**Hand-over after the visit to the limb clinics**

The customer runs 40 limb clinics. It fits above-knee amputees, keeps ownership of the legs and repairs them in its own workshops. It wants a complete above-knee leg, from socket to foot, with a knee controlled by a microprocessor. We would make 3,000 a year.

What they need:
- Wearers up to 125 kg, with the structure to ISO 10328.
- The knee must resist 150 N m from straight to 45°, for stairs and stumbles. As the wearer sits down it must still resist 90 N m at 90°.
- It bends at least 110°, also with the socket tilted.
- 40 hours on a charge. The workshops stock 3.7 V lithium cells and 5 V chargers.
- If the power fails, the knee must go stiff and not fold.
- Whole leg 2.7 kg. Heavier legs come back unworn.
- At most 90 mm wide at the knee, so that trousers go over it.
- Outdoor use from -10 °C, with rain and splashes but no swimming.
- A clinic technician changes the cell with hand tools.

It must fit their stock: 34 mm tube, and four-sided pyramid adapters with M8 set screws, adjustable by at least 6° each way. The first wearer needs the knee axis 495 mm over the floor and a size 26 foot. The clinic sends a plaster model of each limb.

They will pay a price that leaves us about 3,500 euros of works cost per leg, without fitting.

We are a precision machining and moulding firm with a small limb workshop. Its hand lay-up hours are fully taken by work that differs from wearer to wearer, so none are free for parts that repeat. No metal tool may be cut for a single wearer.

# The design

## What 125 kg does to a leg
The wearer weighs 1,226 N. At heel strike and toe-off I take 1.2 times that, 1,471 N. On the ball of the foot it acts 125 mm in front of the ankle, which gives 184 N m there. The thigh pushes the socket with 500 N at 265 mm over the knee axis, or 132 N m at the knee. The weight line passes 10 mm in front of that axis, so the standing leg stays straight by itself.

## A knee that brakes and never drives
A motor that drove the knee with 90 N m at 1 rad/s would draw at least 90 W. A 1 Ah cell holds 3.7 Wh, enough for two and a half minutes. The clinics ask only for resistance, and braking with oil costs only the power that turns the valves. A rotary vane damper would sit neatly on the axis, but its vane has to seal along straight edges and corners. A cylinder needs only round, bought seals and fits between the cheeks of the shin, so I choose a linear damper.

Its bore is 22 mm and its relief valve opens at 200 bar: 380 mm² x 20 MPa = 7.6 kN. The upper pin sits 25 mm from the knee axis and the lower pivot 172 mm under it. The arm is 22.0 mm when straight, 25.0 at 30° and 10.3 at 90°, which gives 167, 190 and 79 N m.

The pin's height decides how long the knee brakes. With the pin level behind the axis, the damper is at dead centre at 90° and lets the wearer drop on to the chair. At 35° over level the pin's eye would run into the dome of the socket's pyramid. I set 21°, which puts dead centre at 111°. Beyond that the extension valve opens and the knee folds freely to 125°.

## Oil, heat and the two valves
The stroke is 35.5 mm. The 8 mm rod displaces 35.5 x 8²/22² = 4.7 mm of reservoir travel, and 20 ml of oil takes about 4 mm more between -10 and 100 °C. The reservoir piston has 10 mm. Its springs also push the rod out and help to straighten the knee.

One valve meters bending and the other straightening. Each 5 mm rotor has two opposed ports, so the pressure on it balances and mainly its stem ring's friction resists turning. The gearmotor gives 0.025 N m rated and 0.04 N m stalled, and turns the full 90° in 0.1 s at its unloaded speed. The same friction holds the setting without current.

The cylinder body is milled and honed from 7075 aluminium. The thinnest wall round the pressure chamber, beside the motors, is 2.2 mm: 20 x 11 / 2.2 = 100 MPa.

## Axle, bearings and stops
The axle is locked in the milled knee head and turns in two sealed needle bearings, with up to 3.8 kN on each from the damper. It is their raceway, so it is hardened 440C. Each bearing sits in an insert that is keyed and pressed into a cheek. Blocks on these inserts stop the head at both ends of travel, so the rod takes no stop load but the light push of a rubber cushion when straight. The blocks are drawn for 150 N m, but an upright load on the ball of the foot also passes 125 mm in front of the knee and presses the straight stop with 184 N m, so they must be made stronger. Two polyurethane buffers soften full bend. The caps bring the width to 2 x (34.2 + 4.8) = 78 mm.

## A hollow shin without lay-up
Carbon would be lightest, but this piece repeats 3,000 times and there are no hands for it. Milling from solid starts from a block of about 4 kg and turns nearly all of it into chips. I have the shell forged hollow in 7075, then machine its ends, rear opening, beds and bores. The punch needs draft, so the inside widens upward. The walls are mostly about 2.5 mm thick at the front and 5 mm at the cheeks.

## Pylon, pyramids and foot
The 34 mm tube is given. With a 2.5 mm wall it sees 184,000 / 1,816 = 101 MPa, which strains the gauges inside enough to read the step. Smooth 7075 lasts at about 160 MPa, but the clamp can fret the tube, so that end needs a fatigue test.

If a pyramid's 13.3 mm square neck took the whole moment, it would see 184,000 / 392 = 470 MPa. Aluminium would not last millions of steps at that. Smooth titanium bar stands about 500 MPa, but the notch at the neck's root eats into that, so its life has to be worked out before release. Stainless steel is cheaper, but would add about 0.2 kg in the pyramids and the socket anchor, so all three are milled from Ti-6Al-4V.

The foot is a bought carbon spring module, ordered by size and weight. Its plates bend, so there is no ankle hinge to wear.

## A socket for one limb
A single rigid shell is simpler but hard on the thigh muscles. I use a soft LDPE inner socket, drawn hot over the plaster model, inside a 3.5 mm frame of carbon and glass sleeves in epoxy. The frame is laminated on the same model, so no metal tool is cut. This is where the lay-up hours go.

## Electronics behind the front wall
Forty hours from 1 Ah allows 25 mA. Sensors, processor and motors are reckoned at 17 mA, because the sensors are powered for only 3 ms in every 20. A magnet in the axle's end gives the knee angle.

Carrier, lid, cover and motor hood are moulded in PC-ABS, mostly with about 1° of draft. The volume pays for their tools.

The motor leads are clipped to the damper and to the shin, with a free loop between. The pylon's lead passes the shin's floor in a seal. Its plug at the board has six ways and the charging port's has four, so those two can't be swapped. The cell needs only three ways, like the angle sensor, whose plug has to pass a 5 mm hole in the shin. With equal plugs a swap would put the cell on the sensor's pins, so the cell's plug has eight ways and fits no other socket. It is as flat as the others and goes into the 3.8 mm between board and lid.

## Building and mending it
The damper is built, filled under vacuum and closed as a unit. It goes down into the shin after the inserts, then come head, axle, upper pin, caps, electronics and cover. The head has only 0.1 mm of end room between its inserts. With washers of one thickness it could bind in some legs and trip the wearer, so the fitter measures head and inserts and picks the thrust washers for each leg, from 0.9 to 1.1 mm in steps of 0.05 mm. To change the cell, the technician lays the leg down, since with no wearer in it it tips over backward when the knee is bent far. He then bends the knee and undoes two M3 screws. The carrier lifts 60 mm on its leads and the cell slides out. Tube, foot and socket come off at their clamps and set screws.

## Check against the brief
- **125 kg, ISO 10328:** missed. The knee's straight stop is drawn for 150 N m and gets 184; once it is stronger, the leg is to be tested. The receiver over the foot has little margin too: in 7075, estimates put the edges of its screw holes near yield at toe-off. It is made of titanium alloy, which yields at about 830 MPa against 500, but still has to be worked out for the standard's test loads. That holds up the release, and so do the changes that the model below still lacks: stronger stops and screws, the higher relief pressure and the thinner walls.
- **150 N m to 45°:** met by calculation, 167 N m at the lowest point.
- **90 N m at 90°:** missed. The knee holds 90 N m to about 86° and 79 N m at 90°. A higher pin would cure it but has no room. The relief valve must open at 250 bar: 79 x 250 / 200 = 99 N m, which leaves room for scatter in its setting. Cylinder and bearings then have to be worked out for 238 N m at 30°. The screws of pyramid and collar keep their joints shut only to 190 and 210 N m, so both sets need more clamping force.
- **110° of bend:** met, 125°. With the socket tilted fully rearward it meets the motor hood at about 117°.
- **40 hours:** 1,000 / 17 = 59 hours by calculation, to be tested. The 3.7 V cell and 5 V charger are met.
- **Stiff without power:** to be tested. A reserve capacitor gives about 0.4 J, and shutting the bending valve takes about 0.1 J.
- **2.7 kg:** missed, at an estimated 2.9 kg. With steel pyramids and a steel socket anchor it would be 3.1 kg. The aluminium shin is the price of labour; what thinner shin and socket walls can save has to be worked out.
- **90 mm width:** met, 78 mm.
- **-10 °C and splashes:** the reservoir has room for the cold oil. The board, drains and seals are to be tested, as are the thick oil's drag and the cell's capacity at -10 °C.
- **Cell change:** met, two screws.
- **34 mm tube, pyramids, 6°:** met, 7° each way. Near full tilt one longer and one shorter set screw are needed.
- **495 mm and size 26:** met, with a 140 mm tube and the ordered foot.
- **Cost:** not costed; it has to be reckoned against the 3,500 euros before release. The forged shin, the bought foot and sockets made without metal tools serve it. Titanium works against it.

One more weak spot remains: the forge has to prove a draft of little over 1°.

design.py (build123d, millimetres) builds the pieces and their assembly, and ends with product, the parts list, where each made piece names the folder of its shop programs. Its other words: bodies: what moves as one, the first standing still; joins: how the copies of a body hold; joints: a tree, each at 0 in the pose drawn; after: joints that move first; holds_by: the pair that keeps a setting, or hand, or load; lifted: off the floor for this move; stops: copies that meet at the end of a range; loops: pins that close a linkage; springs: their two ends; order: each copy with the way it comes from, and how far; show: about six seconds of the product at work; comes_out: pulls right out; in_place: wound, tied or threaded where it sits; carries: the load of its use; yearly: how many are made in a year; spec: the ratings, loads, sizes and flows of such a product; drives: what moves each axis; tools: tool points with their payload; harnesses: wires and cables with their ends, holds and runs, cut to length. Part 1 of 4:

FILE: design.py
"""Microprocessor above-knee leg prosthesis, left side: socket, hydraulic knee, sensor pylon and spring foot. The toes point to -x."""
import functools
import math
from itertools import accumulate, pairwise

from build123d import *


# A turned outline lists (diameter, z); a third figure chamfers that corner, and a lone figure is the radius of an arc between its neighbours.
# A sculpted body lists rows of (z, front x, rear x, half width, fullness); fullness 2 is an ellipse.

# ---- Axes
KNEE_HEIGHT = 495
KNEE_RANGE = 125
PIVOT_DROP = 172  # knee axis to the damper's lower pivot
LEVER, LEVER_ANGLE = 25, 21  # knee axis to the damper's upper pin, which is raised as far as the tilted receiver allows, so that the knee brakes until the wearer sits
ANKLE_HEIGHT = 100  # centre of the foot pyramid's dome
ALIGN_RANGE = 7
WEARER_KG = 125
WEARER_NEWTONS = round(9.81 * WEARER_KG)
STEP_NEWTONS = round(1.2 * WEARER_NEWTONS)  # heel strike and toe-off
LOAD_LINE = -10  # the wearer's weight falls in front of the knee axis, which keeps the standing leg straight
PIN_X, PIN_Z = LEVER * math.cos(math.radians(LEVER_ANGLE)), LEVER * math.sin(math.radians(LEVER_ANGLE))
DAMPER_LENGTH = math.hypot(PIN_X, PIVOT_DROP + PIN_Z)
DAMPER_LEAN = math.degrees(math.atan2(PIN_X, PIVOT_DROP + PIN_Z))
STROKE = DAMPER_LENGTH - (PIVOT_DROP - LEVER)

# ---- Fits
PRESS, RUN, LAPPED, GLUE = 0.03, 0.03, 0.01, 0.1  # on the diameter
LEAD_IN = 0.3
DRAFT = 1  # degrees, on mouldings
DRAFT_SLOPE = math.tan(math.radians(DRAFT))
DRILL_POINT = 0.3  # diameters along a point of 118 degrees
SUNK_HEAD = 2.24  # diameters across the head of an ISO 10642 screw

# ---- Modular prosthetic four-sided pyramid and its receiver, measured from the dome's centre
DOME_R = 25
PYRAMID_FLOOR, PYRAMID_TOP_Z = 22.4, 33.5
PYRAMID_NECK, PYRAMID_D, PYRAMID_ANGLE = 13.3, 18.5, 14  # 17 across the top
PYRAMID_ROOT_R, PYRAMID_BLEND = 3.2, 3  # the faces and the turned corners run out into the dome on these radii
PYRAMID_FOOT = PYRAMID_NECK / 2 + PYRAMID_ROOT_R * (1 - math.tan(math.radians(45 + PYRAMID_ANGLE / 2)))  # where a face's plane meets the floor
RECEIVER_D, RECEIVER_RIM_D, RECEIVER_SKIRT = 42, 35, 23
RECEIVER_BORE, RECEIVER_SQUARE, RECEIVER_CORNER, RECEIVER_SEAT_D = 23, 25.2, 7, 33  # the square pocket clears the tilted pyramid, and leaves each screw a full diameter of thread
ALIGN_SCREW_D, ALIGN_SCREW_PITCH, ALIGN_SCREW_LENGTH, ALIGN_SCREW_Z = 8, 1.25, 14, 29.7  # near full tilt the fitter takes one longer and one shorter screw
ALIGN_SCREW_TIP = PYRAMID_FOOT + (ALIGN_SCREW_Z - PYRAMID_FLOOR) * math.tan(math.radians(PYRAMID_ANGLE))


def groove(d, root, z, width):
    return [(d, z - width / 2), (root, z - width / 2), (root, z + width / 2), (d, z + width / 2)]


def square(side):
    return [(u * side / 2, v * side / 2) for u, v in ((1, 1), (-1, 1), (-1, -1), (1, -1))]


def on_dome(d, lift=0):
    return d, math.sqrt((DOME_R + lift) ** 2 - d**2 / 4)


BLEND_D, BLEND_Z = on_dome(PYRAMID_D + 2 * PYRAMID_BLEND, PYRAMID_BLEND)  # the blend's centre
PYRAMID = [DOME_R, on_dome(BLEND_D * DOME_R / (DOME_R + PYRAMID_BLEND)), -PYRAMID_BLEND, (PYRAMID_D, BLEND_Z), (PYRAMID_D, PYRAMID_TOP_Z, 0.5), (0, PYRAMID_TOP_Z)]
RECEIVER = [on_dome(RECEIVER_BORE), -DOME_R, on_dome(RECEIVER_SEAT_D), (RECEIVER_RIM_D, on_dome(RECEIVER_SEAT_D)[1]), (RECEIVER_D, RECEIVER_SKIRT)]

# ---- Socket, measured from the knee axis
SOCKET_FLOOR = 44  # just over it the rear wall is drawn in, so that it clears the motors' hood at full bend
SOCKET_ROWS = [(SOCKET_FLOOR, -37, 39.5, 39, 2.1), (50, -47, 41, 45, 2.1), (57, -57.5, 43, 50.5, 2.1), (65, -68, 45.5, 55, 2.1), (80, -80.5, 49.5, 61, 2.1),
               (96, -86, 53, 65, 2.2), (115, -88, 57.5, 68, 2.2), (145, -88, 64.5, 71, 2.2), (175, -88, 70, 73, 2.2), (200, -87.5, 73, 74.5, 2.2),
               (224, -87, 76, 76, 2.2), (245, -86, 82, 77, 2.2), (265, -85, 91, 78, 2.2), (300, -82.5, 98, 79.5, 2.2), (365, -78.5, 108, 82, 2.2)]
FAIRING_ROWS = [(32, -22, 25, 23, 2), (34, -24.5, 33, 27.5, 2), (37, -28, 36.5, 32, 2.1), (40, -31.5, 38.5, 35.5, 2.1), SOCKET_ROWS[0]]  # the resin that buries the anchor's arms
SOCKET_PLIES = [("glass sleeve", 0.25), ("two carbon braids", 1), ("four glass sleeves", 1), ("two carbon braids", 1), ("glass sleeve", 0.25)]  # glass keeps the carbon off the metal
SOCKET_WALL, LINER_WALL, LINER_GAP = sum(thick for _, thick in SOCKET_PLIES), 3, 0.3
LINER_END_ROWS = [(51.7, -39, 20, 25, 2.1), (54, -45, 29, 35, 2.1), (59, -53.5, 36, 44, 2.1), (68, -65.5, 41.5, 51.5, 2.1)]  # its round end stands on the backing plate
SOCKET_LEAN = 5  # the way the limb goes in
# Brims: (angle, height) round the socket, from the rear by way of the medial side
FRAME_BRIM = [(0, 248), (25, 252), (60, 243), (90, 241), (120, 253), (150, 277), (175, 297), (195, 310), (215, 321), (237, 325), (255, 321), (270, 311),
              (281, 295), (288, 274), (294, 252), (303, 235), (316, 225), (333, 224), (347, 236)]
LINER_BRIM = [(0, 264), (30, 265), (60, 259), (90, 257), (120, 268), (150, 291), (175, 309), (205, 325), (235, 334), (262, 331), (282, 317), (295, 302),
              (309, 281), (322, 268), (338, 262)]
SOCKET_TOP = max(height for _, height in LINER_BRIM)
# Both windows end short of the medial wall, which stays whole under the seat bone
FRONT_WINDOW_TURN = 15  # it faces this far to the lateral side
FRONT_WINDOW = [(-33, 119, 12), (-39, 258, 15), (-6, 258, 30), (52, 224, 14), (52, 119, 14)]  # corners (across, z, radius)
REAR_SILL, REAR_LINTEL = 86, 198
REAR_WINDOW = [(90, REAR_SILL), (-17, REAR_SILL, 16), (-15.5, 150, 150), (-4, REAR_LINTEL, 28), (90, REAR_LINTEL)]  # corners (x, z, radius)
REAR_WINDOW_END = [(-90, REAR_SILL), (18, REAR_SILL, 16), (18, REAR_LINTEL, 16), (-90, REAR_LINTEL)]  # corners (y, z, radius)
BRIM_SCREW_AT = (-37, 291)
BRIM_SCREW_HEAD, BRIM_POST_D, BRIM_HOLE_D, BRIM_GRIP = 13, 5, 5.5, SOCKET_WALL + LINER_GAP + LINER_WALL + 0.3
AIR_VALVE_FROM, AIR_VALVE_WAY = (-36.5, -9, 88), (-0.5, -0.18, -0.85)
AIR_VALVE_RISE, AIR_SEAT_D, AIR_THREAD, AIR_PITCH = 3.5, 27, 18, 1.5
AIR_BOSS_TOP, AIR_SEAT_FLOOR, AIR_VALVE_LEVEL, AIR_THREAD_END = -3, 2.5, 3.3, -9.2
AIR_LAND = AIR_BOSS_TOP - SOCKET_WALL - LINER_GAP - LINER_WALL
AIR_LAND_D, LAND_FLANK, AIR_SEAT_HOLE_D = 33, 50, 27.5  # the seat's flange lies flush in a sunk land, and its nut clamps both shells
SEAT_GASKET, SEAT_SHOULDER, SEAT_RELIEF, SEAT_HOLES = (32, AIR_SEAT_D, 1), AIR_LAND - 0.8, (24.8, -5.2, 2.4), (3, 12, 2.5)
AIR_CORE, AIR_SEAT_END = AIR_THREAD - AIR_PITCH, SEAT_SHOULDER - 2
AIR_SEAT = [(AIR_CORE, AIR_SEAT_END), (SEAT_GASKET[0], AIR_SEAT_END, 0.8), (SEAT_GASKET[0], SEAT_SHOULDER), (AIR_SEAT_D, SEAT_SHOULDER), *groove(AIR_SEAT_D, *SEAT_RELIEF),
            (AIR_SEAT_D, AIR_SEAT_FLOOR, 0.5), (AIR_THREAD, AIR_SEAT_FLOOR), (AIR_THREAD, AIR_THREAD_END), (AIR_CORE, AIR_THREAD_END)]
SEAT_NUT_D, SEAT_NUT_TOP, SEAT_NUT_HOLES = 36, 4.5, (2, 15.3, 2.5)  # holes for a pin spanner: diameter, radius, depth
SEAT_NUT = [(AIR_SEAT_D, AIR_BOSS_TOP), (SEAT_NUT_D, AIR_BOSS_TOP, 0.5), (SEAT_NUT_D, SEAT_NUT_TOP, 1), (AIR_SEAT_D + 0.2, SEAT_NUT_TOP),
            (AIR_SEAT_D + 0.2, AIR_SEAT_FLOOR), (AIR_SEAT_D, AIR_SEAT_FLOOR)]
AIR_VALVE = [(5, -17), (16, -17, 0.5), (16, -10), (AIR_THREAD, -9), (AIR_THREAD, -2.4), (15.8, -2.4), (15.8, 0), (26, 0), (26, 6, 1), (16, 6, 0.5), (16, 3), (3, 3), (3, 1), (5, 1)]
AIR_HOLE_D, AIR_HOLE_CIRCLE, AIR_HOLES = 2, 8.5, 4
FLUTES, FLUTE_D, FLUTE_R, FLUTE_FLOOR = 8, 6, 15, 1.5  # a grip for the fingers
AIR_GASKET = (25, 16, 1)  # captive behind the valve's thread
ANCHOR_SPAN, ANCHOR_ARM, ANCHOR_ARMS, ANCHOR_BLEND, ANCHOR_TOP = 64, 14, 4, 3.2, SOCKET_FLOOR
ANCHOR_SQUARE, ANCHOR_SCREW_D, ANCHOR_SCREW_CLEAR = 36, 6, 6.6  # European four-hole socket pattern
ANCHOR_UNDERSIDE = [(RECEIVER_D, 37), (48, 37), (ANCHOR_SPAN, 41.5)]
ANCHOR = [*RECEIVER, *ANCHOR_UNDERSIDE, (ANCHOR_SPAN, ANCHOR_TOP), (RECEIVER_BORE, ANCHOR_TOP)]
BACKING_D, BACKING_X, BACKING_THICK = 70, 1, 4  # the frame's whole floor is bedded in resin between this plate and the anchor
BACKING_LEVEL, BACKING_POST_D, BACKING_HOLE_D = SOCKET_FLOOR + SOCKET_WALL, 11, 11.5  # four posts stand on the anchor, so that the screws clamp only metal

# ---- Shin frame, measured from the knee axis
FRAME_TOP, FRAME_FLOOR, FRAME_BOTTOM, FLOOR_FILLET = 16, -189, -208, 2.5
SHIN_ROWS = [(FRAME_BOTTOM, -22, 22, 22, 2), (-194, -22.5, 24, 23.5, 2.1), (-172, -24, 29, 26.5, 2.5), (-150, -25, 35, 28.8, 2.7), (-125, -27, 40, 30.3, 2.8),
             (-100, -29, 42, 31, 2.9), (-80, -30.5, 42.5, 31.5, 3), (-60, -33, 43, 32.3, 3), (-40, -38, 43.5, 33.8, 3.1), (-20, -43, 44, 34.7, 3.2),
             (0, -44.2, 44.5, 35, 3.2), (FRAME_TOP, -43.3, 44.5, 35, 3.2)]
SHIN_CORE_ROWS = [(FRAME_FLOOR, -20.3, 22.2, 20.7, 2.35), (-172, -21.5, 26.4, 21.9, 2.5), (-150, -22.5, 32.4, 25.6, 2.7), (-125, -24.5, 37.5, 27.1, 2.9),
                  (-100, -26.5, 39.3, 27.75, 3.05), (-80, -28, 40, 28.15, 3.2), (-60, -30.5, 40.5, 28.55, 3.35), (-40, -35.8, 41, 28.95, 3.55), (-20, -40.15, 41.5, 29.35, 3.7),
                  (0, -40.6, 41.9, 29.75, 3.7), (FRAME_TOP + 1, -40.95, 42.3, 30.1, 3.7)]  # the punch has 1 degree of draft at least, and leaves walls of about 2 at the front and 5 at the cheeks
CHEEK_R, CHEEK_END = FRAME_TOP, -35  # the cheek's round runs this many degrees under level
REAR_OPENING = [(8, -27), (8, -41), (11.5, -52), (19, -64), (28, -76.5), (37, -89), (41.5, -98), (44.5, -110)]
FLOOR_DRAIN_D, FLOOR_DRAIN_Z, LEAD_SEAL = 4, FRAME_FLOOR + 2.2, (8, 1.8, 7)  # water leaves by the medial wall; the pylon's lead passes the floor in a seal
CAP_SEAT_Y, PIVOT_SEAT_Y = 34.2, 20.6
CAP_R, CAP_TAIL, CAP_TIP_R, CAP_ROOT, CAP_BLEND, CAP_DROOP = 12.8, 19.3, 3.6, 7, 12, 6
CAP_HEIGHT, CAP_EDGE, CAP_POCKET, CAP_SLOT, CAP_PLAY = 4.8, 1.5, 3.6, 5, 0.1
CAP_NOTCH, CAP_RING, CAP_CORD = (1.5, 2), (18.2, 12, 2), 1.5  # a blade lifts the cap at its rear edge; the insert carries an O-ring in this groove
CAP_LIP, CAP_LIP_D, CAP_UNDERCUT = 1.3, 20.4, 14  # the cap's lip snaps in behind that ring, which bears on an undercut of this angle and draws the cap home
CAP_LEAD_ANGLE, CAP_LIP_R = 20, 0.2  # ISO 3601-2 lead-in with rounded edges, wider at its mouth than the ring
CAP_MOUTH_D = CAP_LIP_D + 2 * CAP_LIP * math.tan(math.radians(CAP_LEAD_ANGLE))
CAP_FLOOR_D = CAP_LIP_D + 2 * (CAP_POCKET - CAP_LIP) * math.tan(math.radians(CAP_UNDERCUT))
CAP_BOSS_Y, CAP_BOSS_R, CAP_BOSS_TIP_R, CAP_BOSS_DEPTH, CAP_BOSS_FLARE = 35.4, 14, 5.5, 4, 1.25  # the raised flat round the cap
LEAD_HOLE_D, LEAD_HOLE_AT = 5, 18.2  # under the lateral cap's tail; the angle lead's plug passes it
COVER_ROWS = [SHIN_ROWS[-1], (18, -41, 43.5, 33.5, 3.2), (19.3, -37.5, 40, 30.5, 3.2)]
COVER_REAR, COVER_NOTCH_R, COVER_DISH_R, COVER_TROUGH = -9, 20.5, 27, (10, 22.5)
TAPPING_D, TAPPING_PILOT, TAPPING_CLEAR, TAPPING_HEAD = 2.2, 1.7, 2.4, 4.2

# ---- Knee joint
AXLE_D, AXLE_FLAT, AXLE_FLAT_WIDTH, AXLE_SCREW_Y, AXLE_SCREW_D, AXLE_SCREW_ANGLE = 12, 5.4, 5, 15.5, 4, -10
AXLE_SCREW_LENGTH, AXLE_RELIEF = 6, (12.4, 12)  # the head bears on the axle only outside this half width, clear of the pyramid's screws
MAGNET_D, MAGNET_HEIGHT, MOAT_D, MOAT_DEPTH = 6, 2.5, 9, 1.7  # a moat keeps the steel axle from shorting the magnet: 50 mT at the sensor
AXLE_HOLLOW = (6.5, 26)
AXLE = [(AXLE_HOLLOW[0], -CAP_SEAT_Y), (AXLE_D - 0.01, -CAP_SEAT_Y, 0.6), (AXLE_D - 0.01, CAP_SEAT_Y, 0.6), (MOAT_D, CAP_SEAT_Y), (MOAT_D, CAP_SEAT_Y - MOAT_DEPTH),
        (MAGNET_D + GLUE, CAP_SEAT_Y - MOAT_DEPTH), (MAGNET_D + GLUE, CAP_SEAT_Y - MAGNET_HEIGHT), (0, CAP_SEAT_Y - MAGNET_HEIGHT), (0, AXLE_HOLLOW[1]), AXLE_HOLLOW]
BEARING_D, BEARING_WIDTH, NEEDLE_D, NEEDLES, CUP_WALL, CUP_SEAL = 16, 14, 1.5, 22, 0.5, 2.5  # HK1214-2RS, greased for life
BEARING_SEAT, BEARING_DEPTH, BEARING_SHOULDER = BEARING_D - 0.03, 10.2, 13.5  # 16 R6, for light alloy
INSERT_Y, INSERT_THICK, INSERT_R, INSERT_SPIGOT_D, INSERT_HEIGHT, INSERT_BOSS = 24, 6, 11.5, 20, 13.6, 4  # the boss carries the bearing on inward
INSERT_NOSE_D, INSERT_NOSE_FROM = 19.9, CAP_SEAT_Y - INSERT_Y  # the nose leads the spigot into its press fit in the cheek
INSERT_FRONT, INSERT_BOTTOM = -21.5, -38
INSERT_SIDE = [(INSERT_R, INSERT_R, INSERT_R), (INSERT_FRONT, INSERT_R, 1), (INSERT_FRONT, -19, 8), (-8, INSERT_BOTTOM, 4), (3, INSERT_BOTTOM, 4), (INSERT_R, -2, INSERT_R)]
KEY_X, KEY_TOP, KEY_BOTTOM, KEY_WIDTH, KEY_HEIGHT, KEY_CUTTER = -2.5, -21, -36, 6, 2, 25  # a key on each insert passes the stops' moment to its cheek
BED_Y, BED_REAR, BED_BOTTOM, BED_CUTTER, BED_BLEND = INSERT_Y + INSERT_THICK, 16, -43, 12, 5  # the flat in each cheek; the head between them keeps both inserts home on it
WASHER_D, WASHER_BORE, WASHER_THICK = INSERT_SPIGOT_D, 12.3, 1
HEAD_HALF = INSERT_Y - WASHER_THICK - 0.05
HUB_R, HUB_HALF = 13, HEAD_HALF - INSERT_BOSS  # the hub's rim runs round the insert's boss and backs the wing
CHANNEL_WIDTH, CHANNEL_FLARE = 21, 15  # a channel in each side of the head passes that boss; its front wall flares, clear of the nose's root
HEAD_R, HEAD_NOSE_R, HEAD_BLEND = 14, 20, 3.1
LUG_R, LUG_HALF, FORK_WIDTH, FORK_ROOT, FORK_R = 8.5, 12, 10.2, 13.5, 3.1
STEM_D, STEM_END, STEM_HOLLOW, DOME_D, DOME_RIM_Z = 34, 9, (14, 13), 37.5, HEAD_R + 0.2  # the stem stands on the floor of its seat in the head
DISH_D, DISH_DEPTH, EYE_ROOM_D = DOME_D + 0.5, 4, 16  # the lugs are dished for the dome and the tilted receiver, and the stem is scalloped for the rod's eye
# 48 kN from four screws keep the stem on that floor up to 190 N m
STEM_SCREWS, STEM_SCREW_D, STEM_SCREW_CLEAR, STEM_COUNTERBORE = [(x, y) for x in (-10.5, 10.5) for y in (-5.75, 5.75)], 6, 6.4, 10.5
STEM_SCREW_SEAT, STEM_THREAD_DEPTH, STEM_HOLE_DEPTH = -4.5, 8, 9.6
STEM_DOWEL, STEM_DOWEL_AT, DOWEL_SEAT, DOWEL_DRILL, DOWEL_SOCKET = (4, 8), (-13.5, 0), 5, (3.9, 5.6), (4.1, 3.5)  # squares the pyramid to the head
KNEE_PYRAMID = [(STEM_HOLLOW[0], STEM_END), (STEM_D - 0.1, STEM_END, LEAD_IN), (STEM_D - 0.1, DOME_RIM_Z), (DOME_D, DOME_RIM_Z, LEAD_IN), on_dome(DOME_D), *PYRAMID,
                (0, STEM_HOLLOW[1]), STEM_HOLLOW]
# Both ends of the knee's range are met on a block of each insert: by the head's nose when straight, by its wings at full bend. Each pair bears 150 N m
WING_ANGLE, WING_REACH, NOSE_ANGLE, STOP_OVERRUN = 18, 20, -143, 0.7  # the wings end short of the upper pin's way; the buffers give this many degrees more before metal meets metal
STOP_ANGLE = WING_ANGLE - KNEE_RANGE - STOP_OVERRUN
STOP_HEIGHT, STOP_CORNERS = 11, [(14.8, STOP_ANGLE), (14.8, NOSE_ANGLE), (25, NOSE_ANGLE), (28, STOP_ANGLE)]  # radius and angle
BUFFER_D, BUFFER_LENGTH, BUFFER_POCKET, BUFFER_REACH, BUFFER_Y = 5, 3, (5.5, 2.5), 17.5, 15.5  # each pocket runs out at its wing's end
PIN_D, BUSH_D, PIN_SCREW_D, PIN_SCREW_Y = 8, 10, 3, 8.6
UPPER_PIN = [(4, -LUG_HALF), (PIN_D - RUN, -LUG_HALF, 0.5), *groove(PIN_D - RUN, 6.8, -PIN_SCREW_Y, PIN_SCREW_D + 0.2), (PIN_D - RUN, LUG_HALF, 0.5), (4, LUG_HALF)]

# ---- Hydraulic damper, measured from the lower pivot along its axis
BORE, ROD_D, ROD_WAY = 22, 8, 8.2
BODY_BOTTOM, BLOCK_BOTTOM, ROOF, FLOOR, SHELF, RIB_TOP, BODY_TOP = -8, 21, 34, 52, 80, 102.5, 115
BODY_HALF, TOWER_R, BLOCK_REAR, FOOT_REAR, RIB_REAR, RIB_HALF = 19.5, 14.5, 23, 12.5, 22, 4.8
BODY_FRONT = [(-6.5, BODY_HALF, 3), (-TOWER_R, 11.5, 2)]  # corners (x, y, radius) of one side
BLOCK_SIDE = [(BLOCK_REAR, 13, 3), (19.5, BODY_HALF, 2), *BODY_FRONT]
FOOT_SIDE = [(FOOT_REAR, 12, 3), (6.5, BODY_HALF, 3), *BODY_FRONT]
GUIDE_THREAD, GUIDE_THREAD_DEPTH, GUIDE_CORE_DEPTH = 24, 9, 10.6  # M24 x 1
VALVE_X, VALVE_Y, VALVE_D, VALVE_SEAT, DRAIN_D, SCALLOP_R = 15.5, 10, 10, 36, 7, 5.2
VALVE_MOUTH_D, VALVE_MOUTH_END, VALVE_MOUTH_ANGLE = 2 * SCALLOP_R, 74.5, 60  # the sleeve's O-ring passes the motor screw's hole in a wider mouth, and a cone leads it in
VALVE_MOUTH_POINT = 0.5 / math.tan(math.radians(VALVE_MOUTH_ANGLE / 2))  # diameters along that cone
PORT_LEVEL, UPPER_PORT, PORT_D, GALLERY_Y, GALLERY_END, TAKE_OFF_D = 47.5, 94.5, 3, 8, 13, 5
TRANSFER_X, TRANSFER_D, TRANSFER_TOP, RISER_X, RISER_D, TOWER_FLAT = 17, 5, 60, 16, 4.3, 13.3
UNDERCUT_D, UNDERCUT_HEIGHT, UNDERCUT_R, UNDERCUT_ANGLE = 20, 3, 6.5, 33  # joins both valves and the transfer bore to the reservoir
CHECK_X, RELIEF_X, CHECK_LENGTH, FINE_THREAD = -5, 5.5, 12, 8  # M8 x 1
CHECK_MOUTHS = [(CHECK_X, ROOF), (TRANSFER_X, BLOCK_BOTTOM)]
JET_Y, JET_THREAD, JET_CORE = 7.3, 5, 4.2
CHECK_THREAD_DEPTH, RELIEF_THREAD_DEPTH, JET_THREAD_DEPTH = 10.5, 14.5, 11
RELIEF_HEAD_D, JET_HEAD_D, HEAD_SEAT = 10, 6.5, ROOF + 1.5  # both heads are sunk in the roof, out of the reservoir piston's way
PROBE, PROBE_AT = (2, 5), (-3.5, 77)  # the oil's thermistor is potted in the medial wall: diameter and length, x and z
PORT_PLUG, RISER_PLUG, PLUG_SWELL = (4, 4), (5, 5.5), 0.1  # expander plugs: diameter and length; setting swells them into the wall
MOTOR_SCREW_LEVEL, HOOD_SCREW_X, HOOD_SCREW_LEVEL, SIDE_SCREW_D, SIDE_SCREW_CLEAR, HOOD_THREAD_DEPTH, HOOD_HOLE_DEPTH = 76.5, 6.5, 76, 3, 3.4, 5.5, 7
GUIDE_SPIGOT, GUIDE_HEIGHT, GUIDE_NECK_D, GUIDE_FLATS, GUIDE_FLAT_HEIGHT = 16, 15, 18, 16, 6
SEAL_D, SEAL_HEIGHT, SEAL_SEAT, WIPER_HEIGHT, GUIDE_BUSH_LENGTH, KEEPER_D, KEEPER_HEIGHT = 14, 4, -8, 3.5, 12, 16, 3  # the keeper leaves the seal its groove of 5
RING_D, RING_CORD, GUIDE_RING_Z = 19.5, 1.5, -13.5  # O-ring 19.5 x 1.5
GUIDE_BUSH_Z = GUIDE_HEIGHT - WIPER_HEIGHT - GUIDE_BUSH_LENGTH
ROD_GUIDE = [(KEEPER_D, -GUIDE_SPIGOT, LEAD_IN), (BORE - 0.05, -GUIDE_SPIGOT, 0.5), *groove(BORE - 0.05, RING_D, GUIDE_RING_Z, 2), (BORE - 0.05, -7.5), (GUIDE_THREAD, -7.5, 0.7),
             (GUIDE_THREAD, -2), (22.5, -2), (22.5, 0), (26.5, 0), (26.5, 1.5), (GUIDE_NECK_D, 5), (GUIDE_NECK_D, GUIDE_HEIGHT, 0.6),
             (SEAL_D, GUIDE_HEIGHT, LEAD_IN), (SEAL_D, GUIDE_HEIGHT - WIPER_HEIGHT), (BUSH_D, GUIDE_HEIGHT - WIPER_HEIGHT, LEAD_IN), (BUSH_D, GUIDE_BUSH_Z),
             (ROD_WAY, GUIDE_BUSH_Z), (ROD_WAY, SEAL_SEAT), (SEAL_D, SEAL_SEAT), (SEAL_D, KEEPER_HEIGHT - GUIDE_SPIGOT), (KEEPER_D, KEEPER_HEIGHT - GUIDE_SPIGOT)]
SEAL_KEEPER = [(8.4, 0), (KEEPER_D + 2 * PRESS, 0), (KEEPER_D + 2 * PRESS, KEEPER_HEIGHT, LEAD_IN), (8.4, KEEPER_HEIGHT)]
ROD_LENGTH, ROD_THREAD, ROD_STUD = 70, 6, 7
ROD = [(0, -ROD_STUD), (ROD_THREAD, -ROD_STUD, 0.7), (ROD_THREAD, -2), (4.6, -2), (4.6, 0), (ROD_D - RUN, 0, LEAD_IN), (ROD_D - RUN, ROD_LENGTH, LEAD_IN),
       (4.6, ROD_LENGTH), (4.6, ROD_LENGTH + 2), (ROD_THREAD, ROD_LENGTH + 2), (ROD_THREAD, ROD_LENGTH + ROD_STUD, 0.7), (0, ROD_LENGTH + ROD_STUD)]
EYE_R, EYE_LENGTH, EYE_SHANK, EYE_WIDTH, EYE_BLEND, EYE_THREAD_DEPTH, EYE_HOLE_DEPTH = 7.5, 16.3, 11, 10, 6, 8.5, 10  # the hole is blind, so that the bush is backed all round
PISTON_TOP = DAMPER_LENGTH - EYE_LENGTH - ROD_LENGTH
PISTON_D, PISTON_LENGTH, PISTON_HOLES = 21.8, 7.7, (3, 6, 4)  # a pin spanner draws piston and eye tight on the rod, at 6 N m; the rod's shoulder and the threadlocker seal the thread
PISTON_SEAL, WEAR_RING = (17, -5.5, 2.2), (19, -2.2, 2.5)  # root diameter, level, width; the seal stays short of the upper port
PISTON = [(ROD_THREAD, -PISTON_LENGTH), (PISTON_D, -PISTON_LENGTH), *groove(PISTON_D, *PISTON_SEAL), *groove(PISTON_D, *WEAR_RING), (PISTON_D, 0, 0.5), (ROD_THREAD, 0)]
STOP_SPRING = [(7.7, 0), (20, 0), (20, 2), (16, 3), (13, 3), (10, 2.3), (7.7, 2.3)]  # 70 Shore A; its ridge is pressed in by 0.2 when the head meets its stop
SPRING_POCKET, RESERVOIR_LEVEL, RESERVOIR_CROWN, RESERVOIR_RING_Z, BASE_SEAT, BASE_FLATS = 18, 31.2, 1.2, -4.5, 4, 20
RESERVOIR_LENGTH, RESERVOIR_RANGE = 17.5, [-2.3, 7.7]  # room for the rod's volume, for the oil's from -10 to 100 C, and for what the seals lose
RESERVOIR_PISTON = [(0, -RESERVOIR_CROWN), (SPRING_POCKET, -RESERVOIR_CROWN), (SPRING_POCKET, -RESERVOIR_LENGTH, LEAD_IN), (PISTON_D, -RESERVOIR_LENGTH, LEAD_IN),
                    *groove(PISTON_D, RING_D, RESERVOIR_RING_Z, 2), (PISTON_D, 0, 0.5), (0, 0)]
BASE_D, BASE_TOP, BASE_SCREW_Z, BASE_THREAD_DEPTH, BASE_HOLE_DEPTH = 23, 6, -3.5, 6.2, 7.5
CYLINDER_BASE = [(0, BODY_BOTTOM), (BASE_D - 0.05, BODY_BOTTOM), (BASE_D - 0.05, BASE_TOP, LEAD_IN), (SPRING_POCKET, BASE_TOP, LEAD_IN), (SPRING_POCKET, BASE_SEAT), (0, BASE_SEAT)]
PIVOT_PIN_LENGTH, PIVOT_THREAD, PIVOT_KEY, PIVOT_KEY_DEPTH = 16, 6, 4, 3
PIVOT_PIN = [(0, -8), (PIVOT_THREAD, -8, 0.7), (PIVOT_THREAD, -2), (4.6, -2), (4.6, 0), (PIN_D - RUN, 0, LEAD_IN), (PIN_D - RUN, PIVOT_PIN_LENGTH, LEAD_IN),
             (PIVOT_KEY, PIVOT_PIN_LENGTH), (PIVOT_KEY, PIVOT_PIN_LENGTH - 4.5), (0, PIVOT_PIN_LENGTH - 4.5)]
PIVOT_INSERT_D, PIVOT_HEAD_D, PIVOT_SHOULDER, PIVOT_INSERT_LENGTH = 14, 16, 4.7, 7.2
PIVOT_INSERT = [(BUSH_D, 0, 0.6), (PIVOT_INSERT_D + 0.04, 0, LEAD_IN), (PIVOT_INSERT_D + 0.04, PIVOT_SHOULDER), (PIVOT_HEAD_D - 0.2, PIVOT_SHOULDER),
                (PIVOT_HEAD_D - 0.2, PIVOT_INSERT_LENGTH, 0.8), (BUSH_D, PIVOT_INSERT_LENGTH, LEAD_IN)]
# Servo valves
SLEEVE_LENGTH, SLEEVE_STEP, ROTOR_D, METER_D, METER_SLOT, METER_DEPTH, METER_ANGLE = 30, 20, 5, 2.5, 0.6, 0.3, 17
METER_LEVEL = PORT_LEVEL - VALVE_SEAT
SLEEVE_PILOT_D, SLEEVE_GRIP_D, SLEEVE_GROOVE = VALVE_D - LAPPED, VALVE_D + PRESS, (7.6, METER_LEVEL, 4)  # only the land over the port is pressed, so the web by the check valve stays free of strain
SLEEVE_RING, SLEEVE_RING_CORD = (8.4, 15.5, 1.4), 1  # an O-ring shuts the port off from the motor: its groove's root diameter, level and width
VALVE_SLEEVE = [(ROTOR_D, 0), (SLEEVE_PILOT_D, 0, 0.5), *groove(SLEEVE_PILOT_D, *SLEEVE_GROOVE)[:2], *groove(SLEEVE_GRIP_D, *SLEEVE_GROOVE)[2:],
                *groove(SLEEVE_GRIP_D, *SLEEVE_RING), (SLEEVE_GRIP_D, SLEEVE_LENGTH, LEAD_IN),
                (8, SLEEVE_LENGTH), (8, SLEEVE_STEP), (ROTOR_D + 0.8, SLEEVE_STEP), (ROTOR_D, SLEEVE_STEP - 1.1)]  # a 20 degree cone leads the stem ring in
STEM_RING_D, STEM_RING_CORD, STEM_RING_Z, TANG, TANG_HEIGHT, TANG_ROOT = 3.5, 1, 17, 2, 2.5, 21
ROTOR_HEAD_D, TANG_REACH, NOTCH_FLOOR = 7, 4.8, 20.5  # the tang's long end runs in a notch of the sleeve; the motor finds wide open and shut on its flanks
ROTOR_PLAY, ROTOR_FLOAT = 0.02, 0.2  # on the diameter, of which the sleeve's press takes 0.005; and endwise, under the coupler
ROTOR_LAND, LEAK_Z, LEAK_D = ROTOR_D - ROTOR_PLAY, 14.7, 1  # a drained groove keeps the pressure off the stem ring, so that the valve turns under load
VALVE_ROTOR = [(3.2, 7), (ROTOR_LAND, 7, LEAD_IN), *groove(ROTOR_LAND, 4.4, LEAK_Z, LEAK_D), *groove(ROTOR_LAND, STEM_RING_D, STEM_RING_Z, 1.4), (ROTOR_LAND, SLEEVE_STEP),
               (ROTOR_HEAD_D, SLEEVE_STEP), (ROTOR_HEAD_D, TANG_ROOT + 0.3), (2 * TANG_REACH, TANG_ROOT + 0.3), (2 * TANG_REACH, TANG_ROOT + TANG_HEIGHT), (0, TANG_ROOT + TANG_HEIGHT),
               (0, 15.4), (1.5, 15.4), (1.5, 13.2), (3.2, 13.2)]
MOTOR_D, MOTOR_LENGTH, GEARHEAD_LENGTH, SHAFT_D, SHAFT_FLAT, SHAFT_LENGTH = 9.98, 34, 13, 3, 1, 5.5
VALVE_WASHER = (7, 3.2, 0.5)  # passes the reservoir's thrust on the rotor, 30 N at most, to the gearhead's case
COUPLER_LEVEL, COUPLER_SCREW_Z, COUPLER_SCREW_D = TANG_ROOT + ROTOR_FLOAT, 5.8, 2
COUPLER_LENGTH = SLEEVE_LENGTH - VALVE_WASHER[2] - COUPLER_LEVEL
COUPLER = [(SHAFT_D, 0), (7.5, 0), (7.5, COUPLER_LENGTH, LEAD_IN), (SHAFT_D, COUPLER_LENGTH)]
RELIEF_BAR = 200  # the knee brakes up to dead centre, which lies past sitting; beyond it the controller opens the extension valve, and the knee folds freely
VALVE_RANGE, STANCE_SETTING = 90, 70  # from wide open; the flexion valve rests nearly shut
# Check, relief and bypass valves
BALL_SEAT_Z, NOSE_D = 2.2, 6.7
CHECK_BALL, CHECK_SEAT, CHECK_ROOM, RETAINER_D, RETAINER_HEIGHT = 4, 3.2, 5.3, 5.5, 2  # 110 ml/s pass at less than the reservoir's pressure
CHECK_LIFT, BALL_STOP_D, SPRING_PILOT = 1.2, 2, (3, 0.6)  # the retainer's post stops the ball long before its spring is solid
OIL_WAYS, OIL_WAY_D, OIL_WAY_R = 3, 4, 3.1  # the oil passes outside the spring, and leaves by these notches in the retainer
RELIEF_BALL, RELIEF_SEAT, RELIEF_ROOM, RELIEF_SHOULDER = 3, 1.1, 4.2, 17
ADJUSTER_D, ADJUSTER_LENGTH, ADJUSTER_Z, ADJUSTER_THREAD_END = 5, 5, 12.5, 9.5  # set to the relief pressure on the bench, then locked
CHECK_STEP = CHECK_LENGTH - RETAINER_HEIGHT
CHECK_BODY = [(CHECK_SEAT, 0), (FINE_THREAD, 0, 0.6), (FINE_THREAD, 8), (NOSE_D, 8.7), (NOSE_D, CHECK_LENGTH), (RETAINER_D, CHECK_LENGTH), (RETAINER_D, CHECK_STEP),
              (CHECK_ROOM, CHECK_STEP), (CHECK_ROOM, BALL_SEAT_Z), (CHECK_SEAT, BALL_SEAT_Z)]
RELIEF_LENGTH = RELIEF_SHOULDER + 2
RELIEF_BODY = [(RELIEF_SEAT, 0), (NOSE_D, 0, LEAD_IN), (NOSE_D, 6.3), (FINE_THREAD, 7), *groove(FINE_THREAD, NOSE_D, RELIEF_SHOULDER - 1, 2)[:3],
               (RELIEF_HEAD_D, RELIEF_SHOULDER), (RELIEF_HEAD_D, RELIEF_LENGTH, LEAD_IN), (ADJUSTER_D, RELIEF_LENGTH), (ADJUSTER_D, ADJUSTER_THREAD_END), (RELIEF_ROOM, ADJUSTER_THREAD_END),
               (RELIEF_ROOM, BALL_SEAT_Z), (RELIEF_SEAT, BALL_SEAT_Z)]
BALL_STOP_Z = BALL_SEAT_Z + (math.sqrt(CHECK_BALL**2 - CHECK_SEAT**2) + CHECK_BALL) / 2 + CHECK_LIFT - CHECK_STEP
RETAINER = [(0, BALL_STOP_Z), (BALL_STOP_D, BALL_STOP_Z), (BALL_STOP_D, -SPRING_PILOT[1]), (SPRING_PILOT[0], -SPRING_PILOT[1]), (SPRING_PILOT[0], 0),
            (RETAINER_D + 0.01, 0, 0.1), (RETAINER_D + 0.01, RETAINER_HEIGHT), (0, RETAINER_HEIGHT)]  # pushed in; the cylinder body's shoulder shuts it in
ADJUSTER = [(2, 0), (ADJUSTER_D, 0, 0.5), (ADJUSTER_D, ADJUSTER_LENGTH), (2, ADJUSTER_LENGTH)]
JET_HEAD, JET_D, DRIVER_SLOT = 2, 0.5, 1
BYPASS_JET = [(JET_D, -7.5), (JET_THREAD, -7.5, 0.6), (JET_THREAD, -1.6), (3.8, -1.6), (3.8, 0), (JET_HEAD_D, 0), (JET_HEAD_D, JET_HEAD), (1.5, JET_HEAD), (1.5, -5.5), (JET_D, -5.5)]
SPRING_ROOM = RESERVOIR_LEVEL - RESERVOIR_CROWN - BASE_SEAT
SPRINGS = {  # wire, outer diameter, active coils, free and fitted length
    "reservoir": dict(wire=2.5, outer=17.5, active_coils=4.25, free_length=30.7, fitted_length=SPRING_ROOM),  # both keep the oil under pressure, which pushes the rod out and helps to straighten the knee
    "inner": dict(wire=1.8, outer=12, active_coils=7, free_length=32, fitted_length=SPRING_ROOM),  # nested in it and wound left hand; both have ground ends
    "check": dict(wire=0.3, outer=3.8, active_coils=4, free_length=5.9, fitted_length=5.4),
    "relief": dict(wire=0.65, outer=3.8, active_coils=6, free_length=10.1, fitted_length=8.1),
}
HOOD_ROWS = [(SHELF - 4, -24, 24, 20.7, 4), (92, -24, 25.5, 20.7, 4), (101, -24, 23.2, 20, 4), (107, -24, 20, 18.2, 3.7), (113, -24, 16.3, 15.3, 3.4)]
HOOD_SPINE, HOOD_SPINE_HALF = [(26, SHELF - 1), (27, 94, 20), (24, 103.5, 8), (17.5, 113)], 6.8  # the raised rib between the motors: corners (x, z, radius)
HOOD_FRONT, HOOD_TOP, HOOD_WALL, HOOD_PLAY, HOOD_TAB, HOOD_TAB_DRAFT = HOOD_SCREW_X, 112.5, 1.5, 0.3, (7, 1.6), 0.6
HOOD_GROOVE = [(24.4, SHELF - 1), (25.3, 94, 18), (RIB_REAR + HOOD_PLAY, RIB_TOP + HOOD_PLAY), (16.7, 110)]

# ---- Electronics, measured from the knee axis
CELL_SIZE, CELL_TOP, CELL_SWELL = (8, 30, 42), 15.3, 1.2  # the cell stands in a pocket of the carrier, with this much room to swell
POCKET_WALL, POCKET_PLAY, POCKET_CORNER, POCKET_BEVEL, POCKET_NOTCH, POCKET_DRAIN_D = 0.9, 0.15, 3.2, (0.7, 3.5), (4.5, 4), 2
POCKET_TAPER = 0.4  # each wall stands this much further out at the mouth
CELL_PAD, CELL_PAD_LEVELS = (1.8, 22, 3), (13, -21.5)  # foam at its two ends keeps it from rattling
CARRIER_X, CARRIER_THICK, CARRIER_HALF, CARRIER_TOP, CARRIER_BOTTOM, RAIL_WIDTH, ROOF_THICK = -28.6, 1.5, 16.6, 12.2, -42, 2.5, 2
CARRIER_FOOT = [(-25.4, INSERT_Y), (-25.4, 28), (-23, 29.6), (-12.6, 29.4), (-12.6, INSERT_Y + 0.25)]  # clamped between cover and knee insert
ROOF_REAR, FOOT_CORE_X, FOOT_HOLE_D = -20.8, -21.8, 3.2
HOOK_Y, HOOK_WIDTH, HOOK_REAR, HOOK_TIP = 11, 5, -19.4, 10.9  # two hooks hold the top edges of board and lid, each under a window of the roof
COVER_SCREW_AT, COVER_SCREW_D, COVER_THREAD_DEPTH, COVER_HOLE_DEPTH = (-16.5, INSERT_Y + INSERT_THICK / 2), 3, 7.5, 9
POST_D, POST_LENGTH, LID_BOSS_D, LID_SILL_HALF = 5.5, 6, 6.3, 16
BOARD_X, BOARD_THICK, BOARD_WIDTH, BOARD_HEIGHT, BOARD_MIDDLE = CARRIER_X + 2.4, 1, 38, 54, -15
LID_X, LID_THICK, LID_HALF, LID_BOTTOM, LID_SCREW_SEAT = BOARD_X + 4.8, 0.9, INSERT_Y - 0.3, -43.5, 3.7
LID_DENT, LID_DENT_Z = (1.7, 2 * LUG_HALF + 1, 12), -21.3  # stiffens the lid
RESERVE_SIZE, RESERVE_AT = (21, 14, 2.2), (0, 9)  # the reserve capacitor on the back of the board
BEEPER_AT, SOUND_HOLE_D = (-10, 18.5), 2.5
BOARD_HOLES, BOARD_HOLE_D = [(-9, -23.5), (9, -23.5)], 2.7
VIBRATOR_D, VIBRATOR_THICK, VIBRATOR_Z = 10, 3, -34.5
PORT_AT, PORT_BODY_D, PORT_FLANGE_D, PORT_SEAT, PORT_LENGTH, PORT_MOUTH = (-30.5, 20.8), 6, 8, 17.3, 8, 4
PORT_TAB = (14, 7, 2.2, 1.4)  # reach, width, level and thickness of the cap's pull tab, which overhangs the cover's medial edge
SENSOR_BOARD_D, SENSOR_BOARD_TAIL, SMALL_BOARD_THICK = 16, (LEAD_HOLE_AT + 1.8, 4.6), 0.8
SENSOR_SEAT, SENSOR_PLAY = INSERT_HEIGHT - SMALL_BOARD_THICK, 0.2
SOCKET_Y = BOARD_WIDTH / 2 - 3.4  # JST SH sockets open toward the board's side edges
SOCKETS = {  # reference, side, height on the board, nets; None is an empty way
    "angle": ("J1", -1, 6, ("VSENS", "ANGLE", "GND")),
    "flexion": ("J2", -1, -1.5, ("FLEX_A", "FLEX_B", "VSENS", "FLEX_POS", "GND")),
    "cell": ("BT1", -1, -11.5, (None, None, None, None, None, "+BATT", "GND", "NTC")),  # eight ways, so that the cell's plug fits no other socket
    "vibrator": ("J3", -1, -20, ("+3V3", "VIB")),
    "port": ("J4", 1, 5.5, ("GND", "TX", "RX", "+5V")),
    "extension": ("J5", 1, -4, ("EXT_A", "EXT_B", "VSENS", "EXT_POS", "GND", "OIL_HEAT", "GND")),
    "pylon": ("J6", 1, -14.5, (None, None, "VSENS", "BRIDGE_A", "BRIDGE_B", "GND")),  # six ways, so that its plug and the charging port's can't change places
}
CLIP_BASE, CLIP_D, CLIP_BORE, CLIP_HEIGHT, CLIP_LEVELS, CLIP_ANGLE = (5, 8, 0.8), 3.9, 2.3, 2.05, (66, -49), 128  # levels on the damper, and in the shin's open mouth

# ---- Clamp collar, measured from its top edge, and pylon, measured from the foot pyramid's centre
TUBE_D, TUBE_WALL = 34, 2.5  # modular prosthetic tube, 34 mm
COLLAR_D, COLLAR_LENGTH, COLLAR_STOP, SPIGOT_D, SPIGOT_LENGTH, COLLAR_THROAT = 44, 48, -6, 37, 13, 16
COLLAR_RECESS, COLLAR_ROOF = 29, -2
COLLAR_SEAM = (43.2, -11, 1.2)  # the line under its top band: root diameter, level, width
COLLAR_SQUARE, COLLAR_SCREW_D, COLLAR_SCREW_CLEAR, COLLAR_THREAD_DEPTH, COLLAR_HOLE_DEPTH = 19, 6, 6.4, 11.5, 13.2  # 40 kN from four screws keep the spigot on the frame's floor up to 210 N m
MARK_WIDTH, MARK_DEPTH, MARK_LENGTH, TOE_OUT_MARKS = 1, 0.25, 8, (-10, 0, 10)  # the pylon's front line is read against these ticks
COLLAR_BORE = TUBE_D + 0.05
CLAMP_LUG_TOP, CLAMP_LUG_BOTTOM, CLAMP_LUG_REAR, CLAMP_LUG_HALF, CLAMP_LUG_BLEND = -15, -43, 28, 10, 8.2
CLAMP_SCREW_X, CLAMP_SCREW_ZS, CLAMP_SCREW_D, CLAMP_SCREW_SEAT, CLAMP_COUNTERBORE = 22.5, (-22, -36), 5, -6, 9
SLIT, SLIT_SAW_D, SLIT_SAW_AT = 1.5, 50, (36, -27)
SENSOR_END_TOP, SENSOR_END_SEAT, SENSOR_SLEEVE_D, SENSOR_END_WEB = 75, 41, 37, (35, 37)
SENSOR_BAND_D, SENSOR_DRAIN_D = 44, 3
SENSOR_RIM_D, SENSOR_SKIRT = 39.5, 20.2  # the rim's chamfer ends under the screw holes, so that a full ring of metal runs beneath them
SENSOR_RECEIVER = [*RECEIVER[:3], (SENSOR_RIM_D, on_dome(RECEIVER_SEAT_D)[1]), (RECEIVER_D, SENSOR_SKIRT)]
SENSOR_END = [*SENSOR_RECEIVER, *groove(RECEIVER_D, 40.5, 34.5, 1.5)[:3], (SENSOR_BAND_D, 35.25), (SENSOR_BAND_D, 53, 3), (SENSOR_SLEEVE_D, 53), (SENSOR_SLEEVE_D, SENSOR_END_TOP, 0.5),
              (TUBE_D + GLUE, SENSOR_END_TOP, LEAD_IN), (TUBE_D + GLUE, SENSOR_END_SEAT), (30, SENSOR_END_SEAT), (30, SENSOR_END_WEB[1]), (SENSOR_DRAIN_D, SENSOR_END_WEB[1]),
              (SENSOR_DRAIN_D, SENSOR_END_WEB[0]), (RECEIVER_BORE, SENSOR_END_WEB[0])]
TUBE_LENGTH = KNEE_HEIGHT + FRAME_BOTTOM + COLLAR_STOP - ANKLE_HEIGHT - SENSOR_END_SEAT
TUBE_MARK = TUBE_LENGTH - COLLAR_LENGTH - COLLAR_STOP - MARK_LENGTH  # the middle of its front line
GAUGE_LEVEL, GAUGE_SIZE = 37, (2, 9, 14)  # above the tube's end

# ---- Foot, measured from the floor under the pylon: side curves (x, z) and one side's plan corners (x, y, radius)
HEEL_PLATE_UNDER = [(-172, 6.5), (-150, 3), (-125, 1.5), (-100, 2.3), (-70, 6), (-40, 10), (-18, 10.2), (9, 5.2), (30, 1.5), (47, 0), (58, 0.7), (70, 3)]
HEEL_PLATE_OVER = [(-172, 9.5), (-150, 6), (-125, 4.7), (-100, 6.5), (-70, 11.7), (-40, 16.4), (-18, 16), (9, 10), (30, 5.5), (47, 3.5), (58, 3.9), (70, 6)]
HEEL_PLATE_PLAN = [(67, 26, 24), (-30, 24, 400), (-115, 31, 150), (-169, 27, 26)]
SHANK_SLOPE, SHANK_HEIGHT, SHANK_THICK, SHANK_FROM, SHANK_TO = 50, 86, 9, -30, 48  # the straight top of the forefoot plate
FOREFOOT_OVER = [(-158, 12), (-125, 10.2), (-100, 13.3), (-75, 20.8), (-55, 31.6), (-37, 45)]
FOREFOOT_UNDER = [(-158, 9), (-125, 6.7), (-100, 9.3), (-73, 15.8), (-52, 26.2), (-32, 40)]
FOREFOOT_TILT = 28  # its plan is seen square to its chord
FOREFOOT_PLAN = [(76, 22, 20), (-10, 23, 400), (-90, 29, 120), (-130, 25, 24)]
WEDGE_PLAN, WEDGE_HOLLOW = [(-34, 21, 3), (-105, 26, 120), (-149, 22, 21)], ((-27, 27), 15)
TOE_PAD_PLAN = [(-104, 24, 8), (-144, 22, 14)]
ADAPTER_D, ADAPTER_RIM_D, ADAPTER_TIP = 33, 36, -29
FOOT_ADAPTER = [(0, ADAPTER_TIP), (ADAPTER_D, ADAPTER_TIP, 1), (ADAPTER_D, 10), (ADAPTER_RIM_D, 12), on_dome(ADAPTER_RIM_D), *PYRAMID]
FOOT_BOLTS, FOOT_BOLT_D, FOOT_BOLT_CLEAR, FOOT_THREAD_DEPTH, FOOT_HOLE_DEPTH = [(10, -7.5), (10, 7.5)], 8, 8.5, 13, 16

UP = (Align.CENTER, Align.CENTER, Align.MIN)
DOWN = (Align.CENTER, Align.CENTER, Align.MAX)
SIDES = (-1, 1)  # lateral, medial


# ---- Sketches and bodies that several pieces share
def half_section(outline):
    """The half section of a turned piece, on the XZ plane."""
    corners = [c for c in outline if isinstance(c, tuple)]
    arcs = {outline[k + 1]: c for k, c in enumerate(outline) if not isinstance(c, tuple)}
    spots, path = [Vector(c[0] / 2, c[1]) for c in corners], []
    for k, (corner, spot) in enumerate(zip(corners, spots)):
        if len(corner) == 3:
            path += [(spot + (spots[n % len(spots)] - spot).normalized() * corner[2], 0) for n in (k - 1, k + 1)]
        else:
            path.append((spot, arcs.get(corner, 0)))
    with BuildSketch(Plane.XZ) as sketch:
        with BuildLine():
            for (start, _), (end, radius) in zip(path[-1:] + path, path):
                RadiusArc(start, end, -radius) if radius else Line(start, end)
        make_face()
    return sketch.sketch


def rounded(corners, plane=Plane.XY):
    """A polygon whose corners (x, y, radius) are rounded."""
    with BuildSketch(plane) as sketch:
        with BuildLine():
            Polyline(*[c[:2] for c in corners], close=True)
        make_face()
        for x, y, radius in (c for c in corners if len(c) == 3):
            fillet(sketch.vertices().sort_by_distance((x, y, 0))[0], radius)
    return sketch.sketch


def both_sides(side):
    return [*side, *((x, -y, *radius) for x, y, *radius in reversed(side))]


def polar(radius, angle):
    return radius * math.cos(math.radians(angle)), radius * math.sin(math.radians(angle))


def even(rows, count):
    """Rows at even steps, on curves that pass through the given ones and never overshoot them."""
    steps = [math.hypot(b[0] - a[0], max(abs(v - u) for u, v in zip(a[1:4], b[1:4]))) for a, b in zip(rows, rows[1:])]
    rates = [[(v - u) / h for u, v in zip(a, b)] for a, b, h in zip(rows, rows[1:], steps)]
    slopes = [rates[0], *([2 * p * q / (p + q) if p * q > 0 else 0 for p, q in zip(a, b)] for a, b in zip(rates, rates[1:])), rates[-1]]
    starts, out = [0, *accumulate(steps)], []
    for run in (i * starts[-1] / (count - 1) for i in range(count)):
        k = max(n for n in range(len(steps)) if starts[n] <= run)
        t, h = (run - starts[k]) / steps[k], steps[k]
        out.append(tuple((1 + 2 * t) * (1 - t) ** 2 * a + t * (1 - t) ** 2 * h * p + t * t * (3 - 2 * t) * b + t * t * (t - 1) * h * q
                         for a, b, p, q in zip(rows[k], rows[k + 1], slopes[k], slopes[k + 1])))
    return out


def inset(rows, wall, count):
    """Even rows of the face that lies one wall further in; the first row is a flat floor."""
    fine, low, high, out = even(rows, 2000), rows[0][0], rows[-1][0], []
    for level, *_, fullness in even(rows, count):
        z = level + wall * (high - level) / (high - low)
        near = [(row, math.sqrt(wall**2 - (row[0] - z) ** 2)) for row in fine if abs(row[0] - z) < wall]
        out.append((z, *(way * min(way * row[i] - reach for row, reach in near) for i, way in ((1, -1), (2, 1), (3, 1))), fullness))
    return out


def row_points(z, front, rear, half, fullness):
    ways = [polar(1, 10 * k + 20) for k in range(36)]
    spots = [(c / (size := (abs(c) ** fullness + abs(s) ** fullness) ** (1 / fullness)), s / size) for c, s in ways]
    return [Vector((front + rear) / 2 + u * (rear - front) / 2, v * half, z) for u, v in spots]


def sections(rows):
    """One level face for each row, to loft through."""
    rings = [row_points(*row) for row in rows]
    return [Face(Wire([Edge.make_spline(points, periodic=True, parameters=list(range(len(points) + 1)))])) for points in rings]


def bore(d, start, way, depth):
    """A hole that is cut from a point along a direction."""
    add(Solid.make_cylinder(d / 2, depth, Plane(start, z_dir=way)), mode=Mode.SUBTRACT)


def drilled(d, start, way, depth):
    """A blind hole that ends in the drill's point."""
    bore(d, start, way, depth)
    add(Solid.make_cone(d / 2, 0, DRILL_POINT * d, Plane(start, z_dir=way).offset(depth)), mode=Mode.SUBTRACT)


def side_plane(side, y, angle=0):
    """On one side of the knee, looking outward, with its x at that angle above rearward."""
    x, z = polar(1, angle)
    return Plane((0, side * y, 0), x_dir=(x, 0, z), z_dir=(0, side, 0))


def cap_plane(side):
    return side_plane(side, CAP_SEAT_Y, 180 + CAP_DROOP)


def align_planes():
    """Where each of a receiver's four screws meets the pyramid, looking out along the screw."""
    return [Plane(Rot(0, 0, 90 * k) * Pos(ALIGN_SCREW_TIP, 0, ALIGN_SCREW_Z) * Rot(0, 90 + PYRAMID_ANGLE, 0)) for k in range(4)]


def receiver_pocket():
    with BuildSketch() as pocket:
        RectangleRounded(RECEIVER_SQUARE, RECEIVER_SQUARE, RECEIVER_CORNER)
    return pocket.sketch


def pyramid_flanks():
    """What is milled off the four sides of a pyramid."""
    rise = PYRAMID_TOP_Z + 1 - PYRAMID_FLOOR
    flank = [(PYRAMID_FOOT, PYRAMID_FLOOR, PYRAMID_ROOT_R), (PYRAMID_D, PYRAMID_FLOOR), (PYRAMID_D, PYRAMID_FLOOR + rise),
             (PYRAMID_FOOT + rise * math.tan(math.radians(PYRAMID_ANGLE)), PYRAMID_FLOOR + rise)]
    with BuildPart() as flanks:
        for k in range(4):
            extrude(rounded(flank, Plane.XZ.rotated((0, 0, 90 * k))), PYRAMID_D, both=True)
    return flanks.part


# ---- Socket
SOCKET_SECTIONS = 44
SOCKET_OUTSIDE, SOCKET_INSIDE = even(SOCKET_ROWS, SOCKET_SECTIONS), inset(SOCKET_ROWS, SOCKET_WALL, SOCKET_SECTIONS)
LINER_ROWS = [*LINER_END_ROWS, *(row for row in inset(SOCKET_ROWS, SOCKET_WALL + LINER_GAP, SOCKET_SECTIONS) if row[0] > LINER_END_ROWS[-1][0] + 8)]
LINER_OUTSIDE, LIMB = even(LINER_ROWS, SOCKET_SECTIONS), inset(LINER_ROWS, LINER_WALL, SOCKET_SECTIONS)


@functools.cache
def socket_body():
    with BuildPart() as body:
        loft(sections(SOCKET_OUTSIDE))
    return body.part


def way_out(body, start, way):
    """Where a line from inside leaves a body, and the wall's normal there."""
    return max(body.find_intersection_points(Axis(start, Vector(way))), key=lambda hit: hit[0].dot(Vector(way)))


@functools.cache
def air_valve_plane():
    return Plane(way_out(socket_body(), AIR_VALVE_FROM, AIR_VALVE_WAY)[0], z_dir=AIR_VALVE_WAY).offset(AIR_VALVE_RISE)


@functools.cache
def brim_screw_plane():
    point, normal = way_out(socket_body(), (BRIM_SCREW_AT[0], 0, BRIM_SCREW_AT[1]), (0, -1, 0))
    return Plane(point, z_dir=normal)


def brim_curve(brim, radius):
    steps = [math.hypot((b[0] - a[0]) % 360, b[1] - a[1]) for a, b in pairwise([*brim, brim[0]])]
    return Edge.make_spline([Vector(*polar(radius, angle), z) for angle, z in brim], periodic=True, parameters=[0, *accumulate(steps)])


def above_brim(brim):
    return Solid.extrude(Face.make_surface_from_curves(brim_curve(brim, 40), brim_curve(brim, 160)), (0, 0, 150))


def valve_land(wall):
    """The flat land round the valve, that far outside the limb."""
    radius, depth = AIR_LAND_D / 2 + wall * math.tan(math.radians(LAND_FLANK / 2)), 9 + wall / 2
    return Solid.make_cone(radius, radius + depth / math.tan(math.radians(LAND_FLANK)), depth, air_valve_plane().offset(AIR_LAND + wall).reverse())


def socket_laminate(brim):
    """The frame's cup up to that brim, before its windows are cut."""
    with BuildPart() as cup:
        add(socket_body())
        add(valve_land(LINER_WALL + LINER_GAP + SOCKET_WALL))
        loft(sections(SOCKET_INSIDE), mode=Mode.SUBTRACT)
        add(valve_land(LINER_WALL + LINER_GAP), mode=Mode.SUBTRACT)
        add(above_brim(brim), mode=Mode.SUBTRACT)
    return cup.part


def make_socket_frame():
    with BuildPart() as frame:  # laminated under vacuum over the inner socket, on the plaster model of the wearer's limb
        add(socket_laminate(FRAME_BRIM))
        front = Plane.YZ.rotated((0, 0, FRONT_WINDOW_TURN))
        extrude(rounded(FRONT_WINDOW, front), 100, dir=-front.z_dir, mode=Mode.SUBTRACT)
        with BuildPart(mode=Mode.SUBTRACT):
            extrude(rounded(REAR_WINDOW, Plane.XZ), 100, both=True)
            extrude(rounded(REAR_WINDOW_END, Plane.YZ), 100, both=True, mode=Mode.INTERSECT)
        for spot in square(ANCHOR_SQUARE):
            bore(BACKING_HOLE_D, (*spot, SOCKET_FLOOR), (0, 0, 1), SOCKET_WALL)
        bore(AIR_SEAT_HOLE_D, air_valve_plane().origin, -air_valve_plane().z_dir, 15)
        bore(BRIM_HOLE_D, brim_screw_plane().offset(1).origin, -brim_screw_plane().z_dir, 12)
    return frame.part
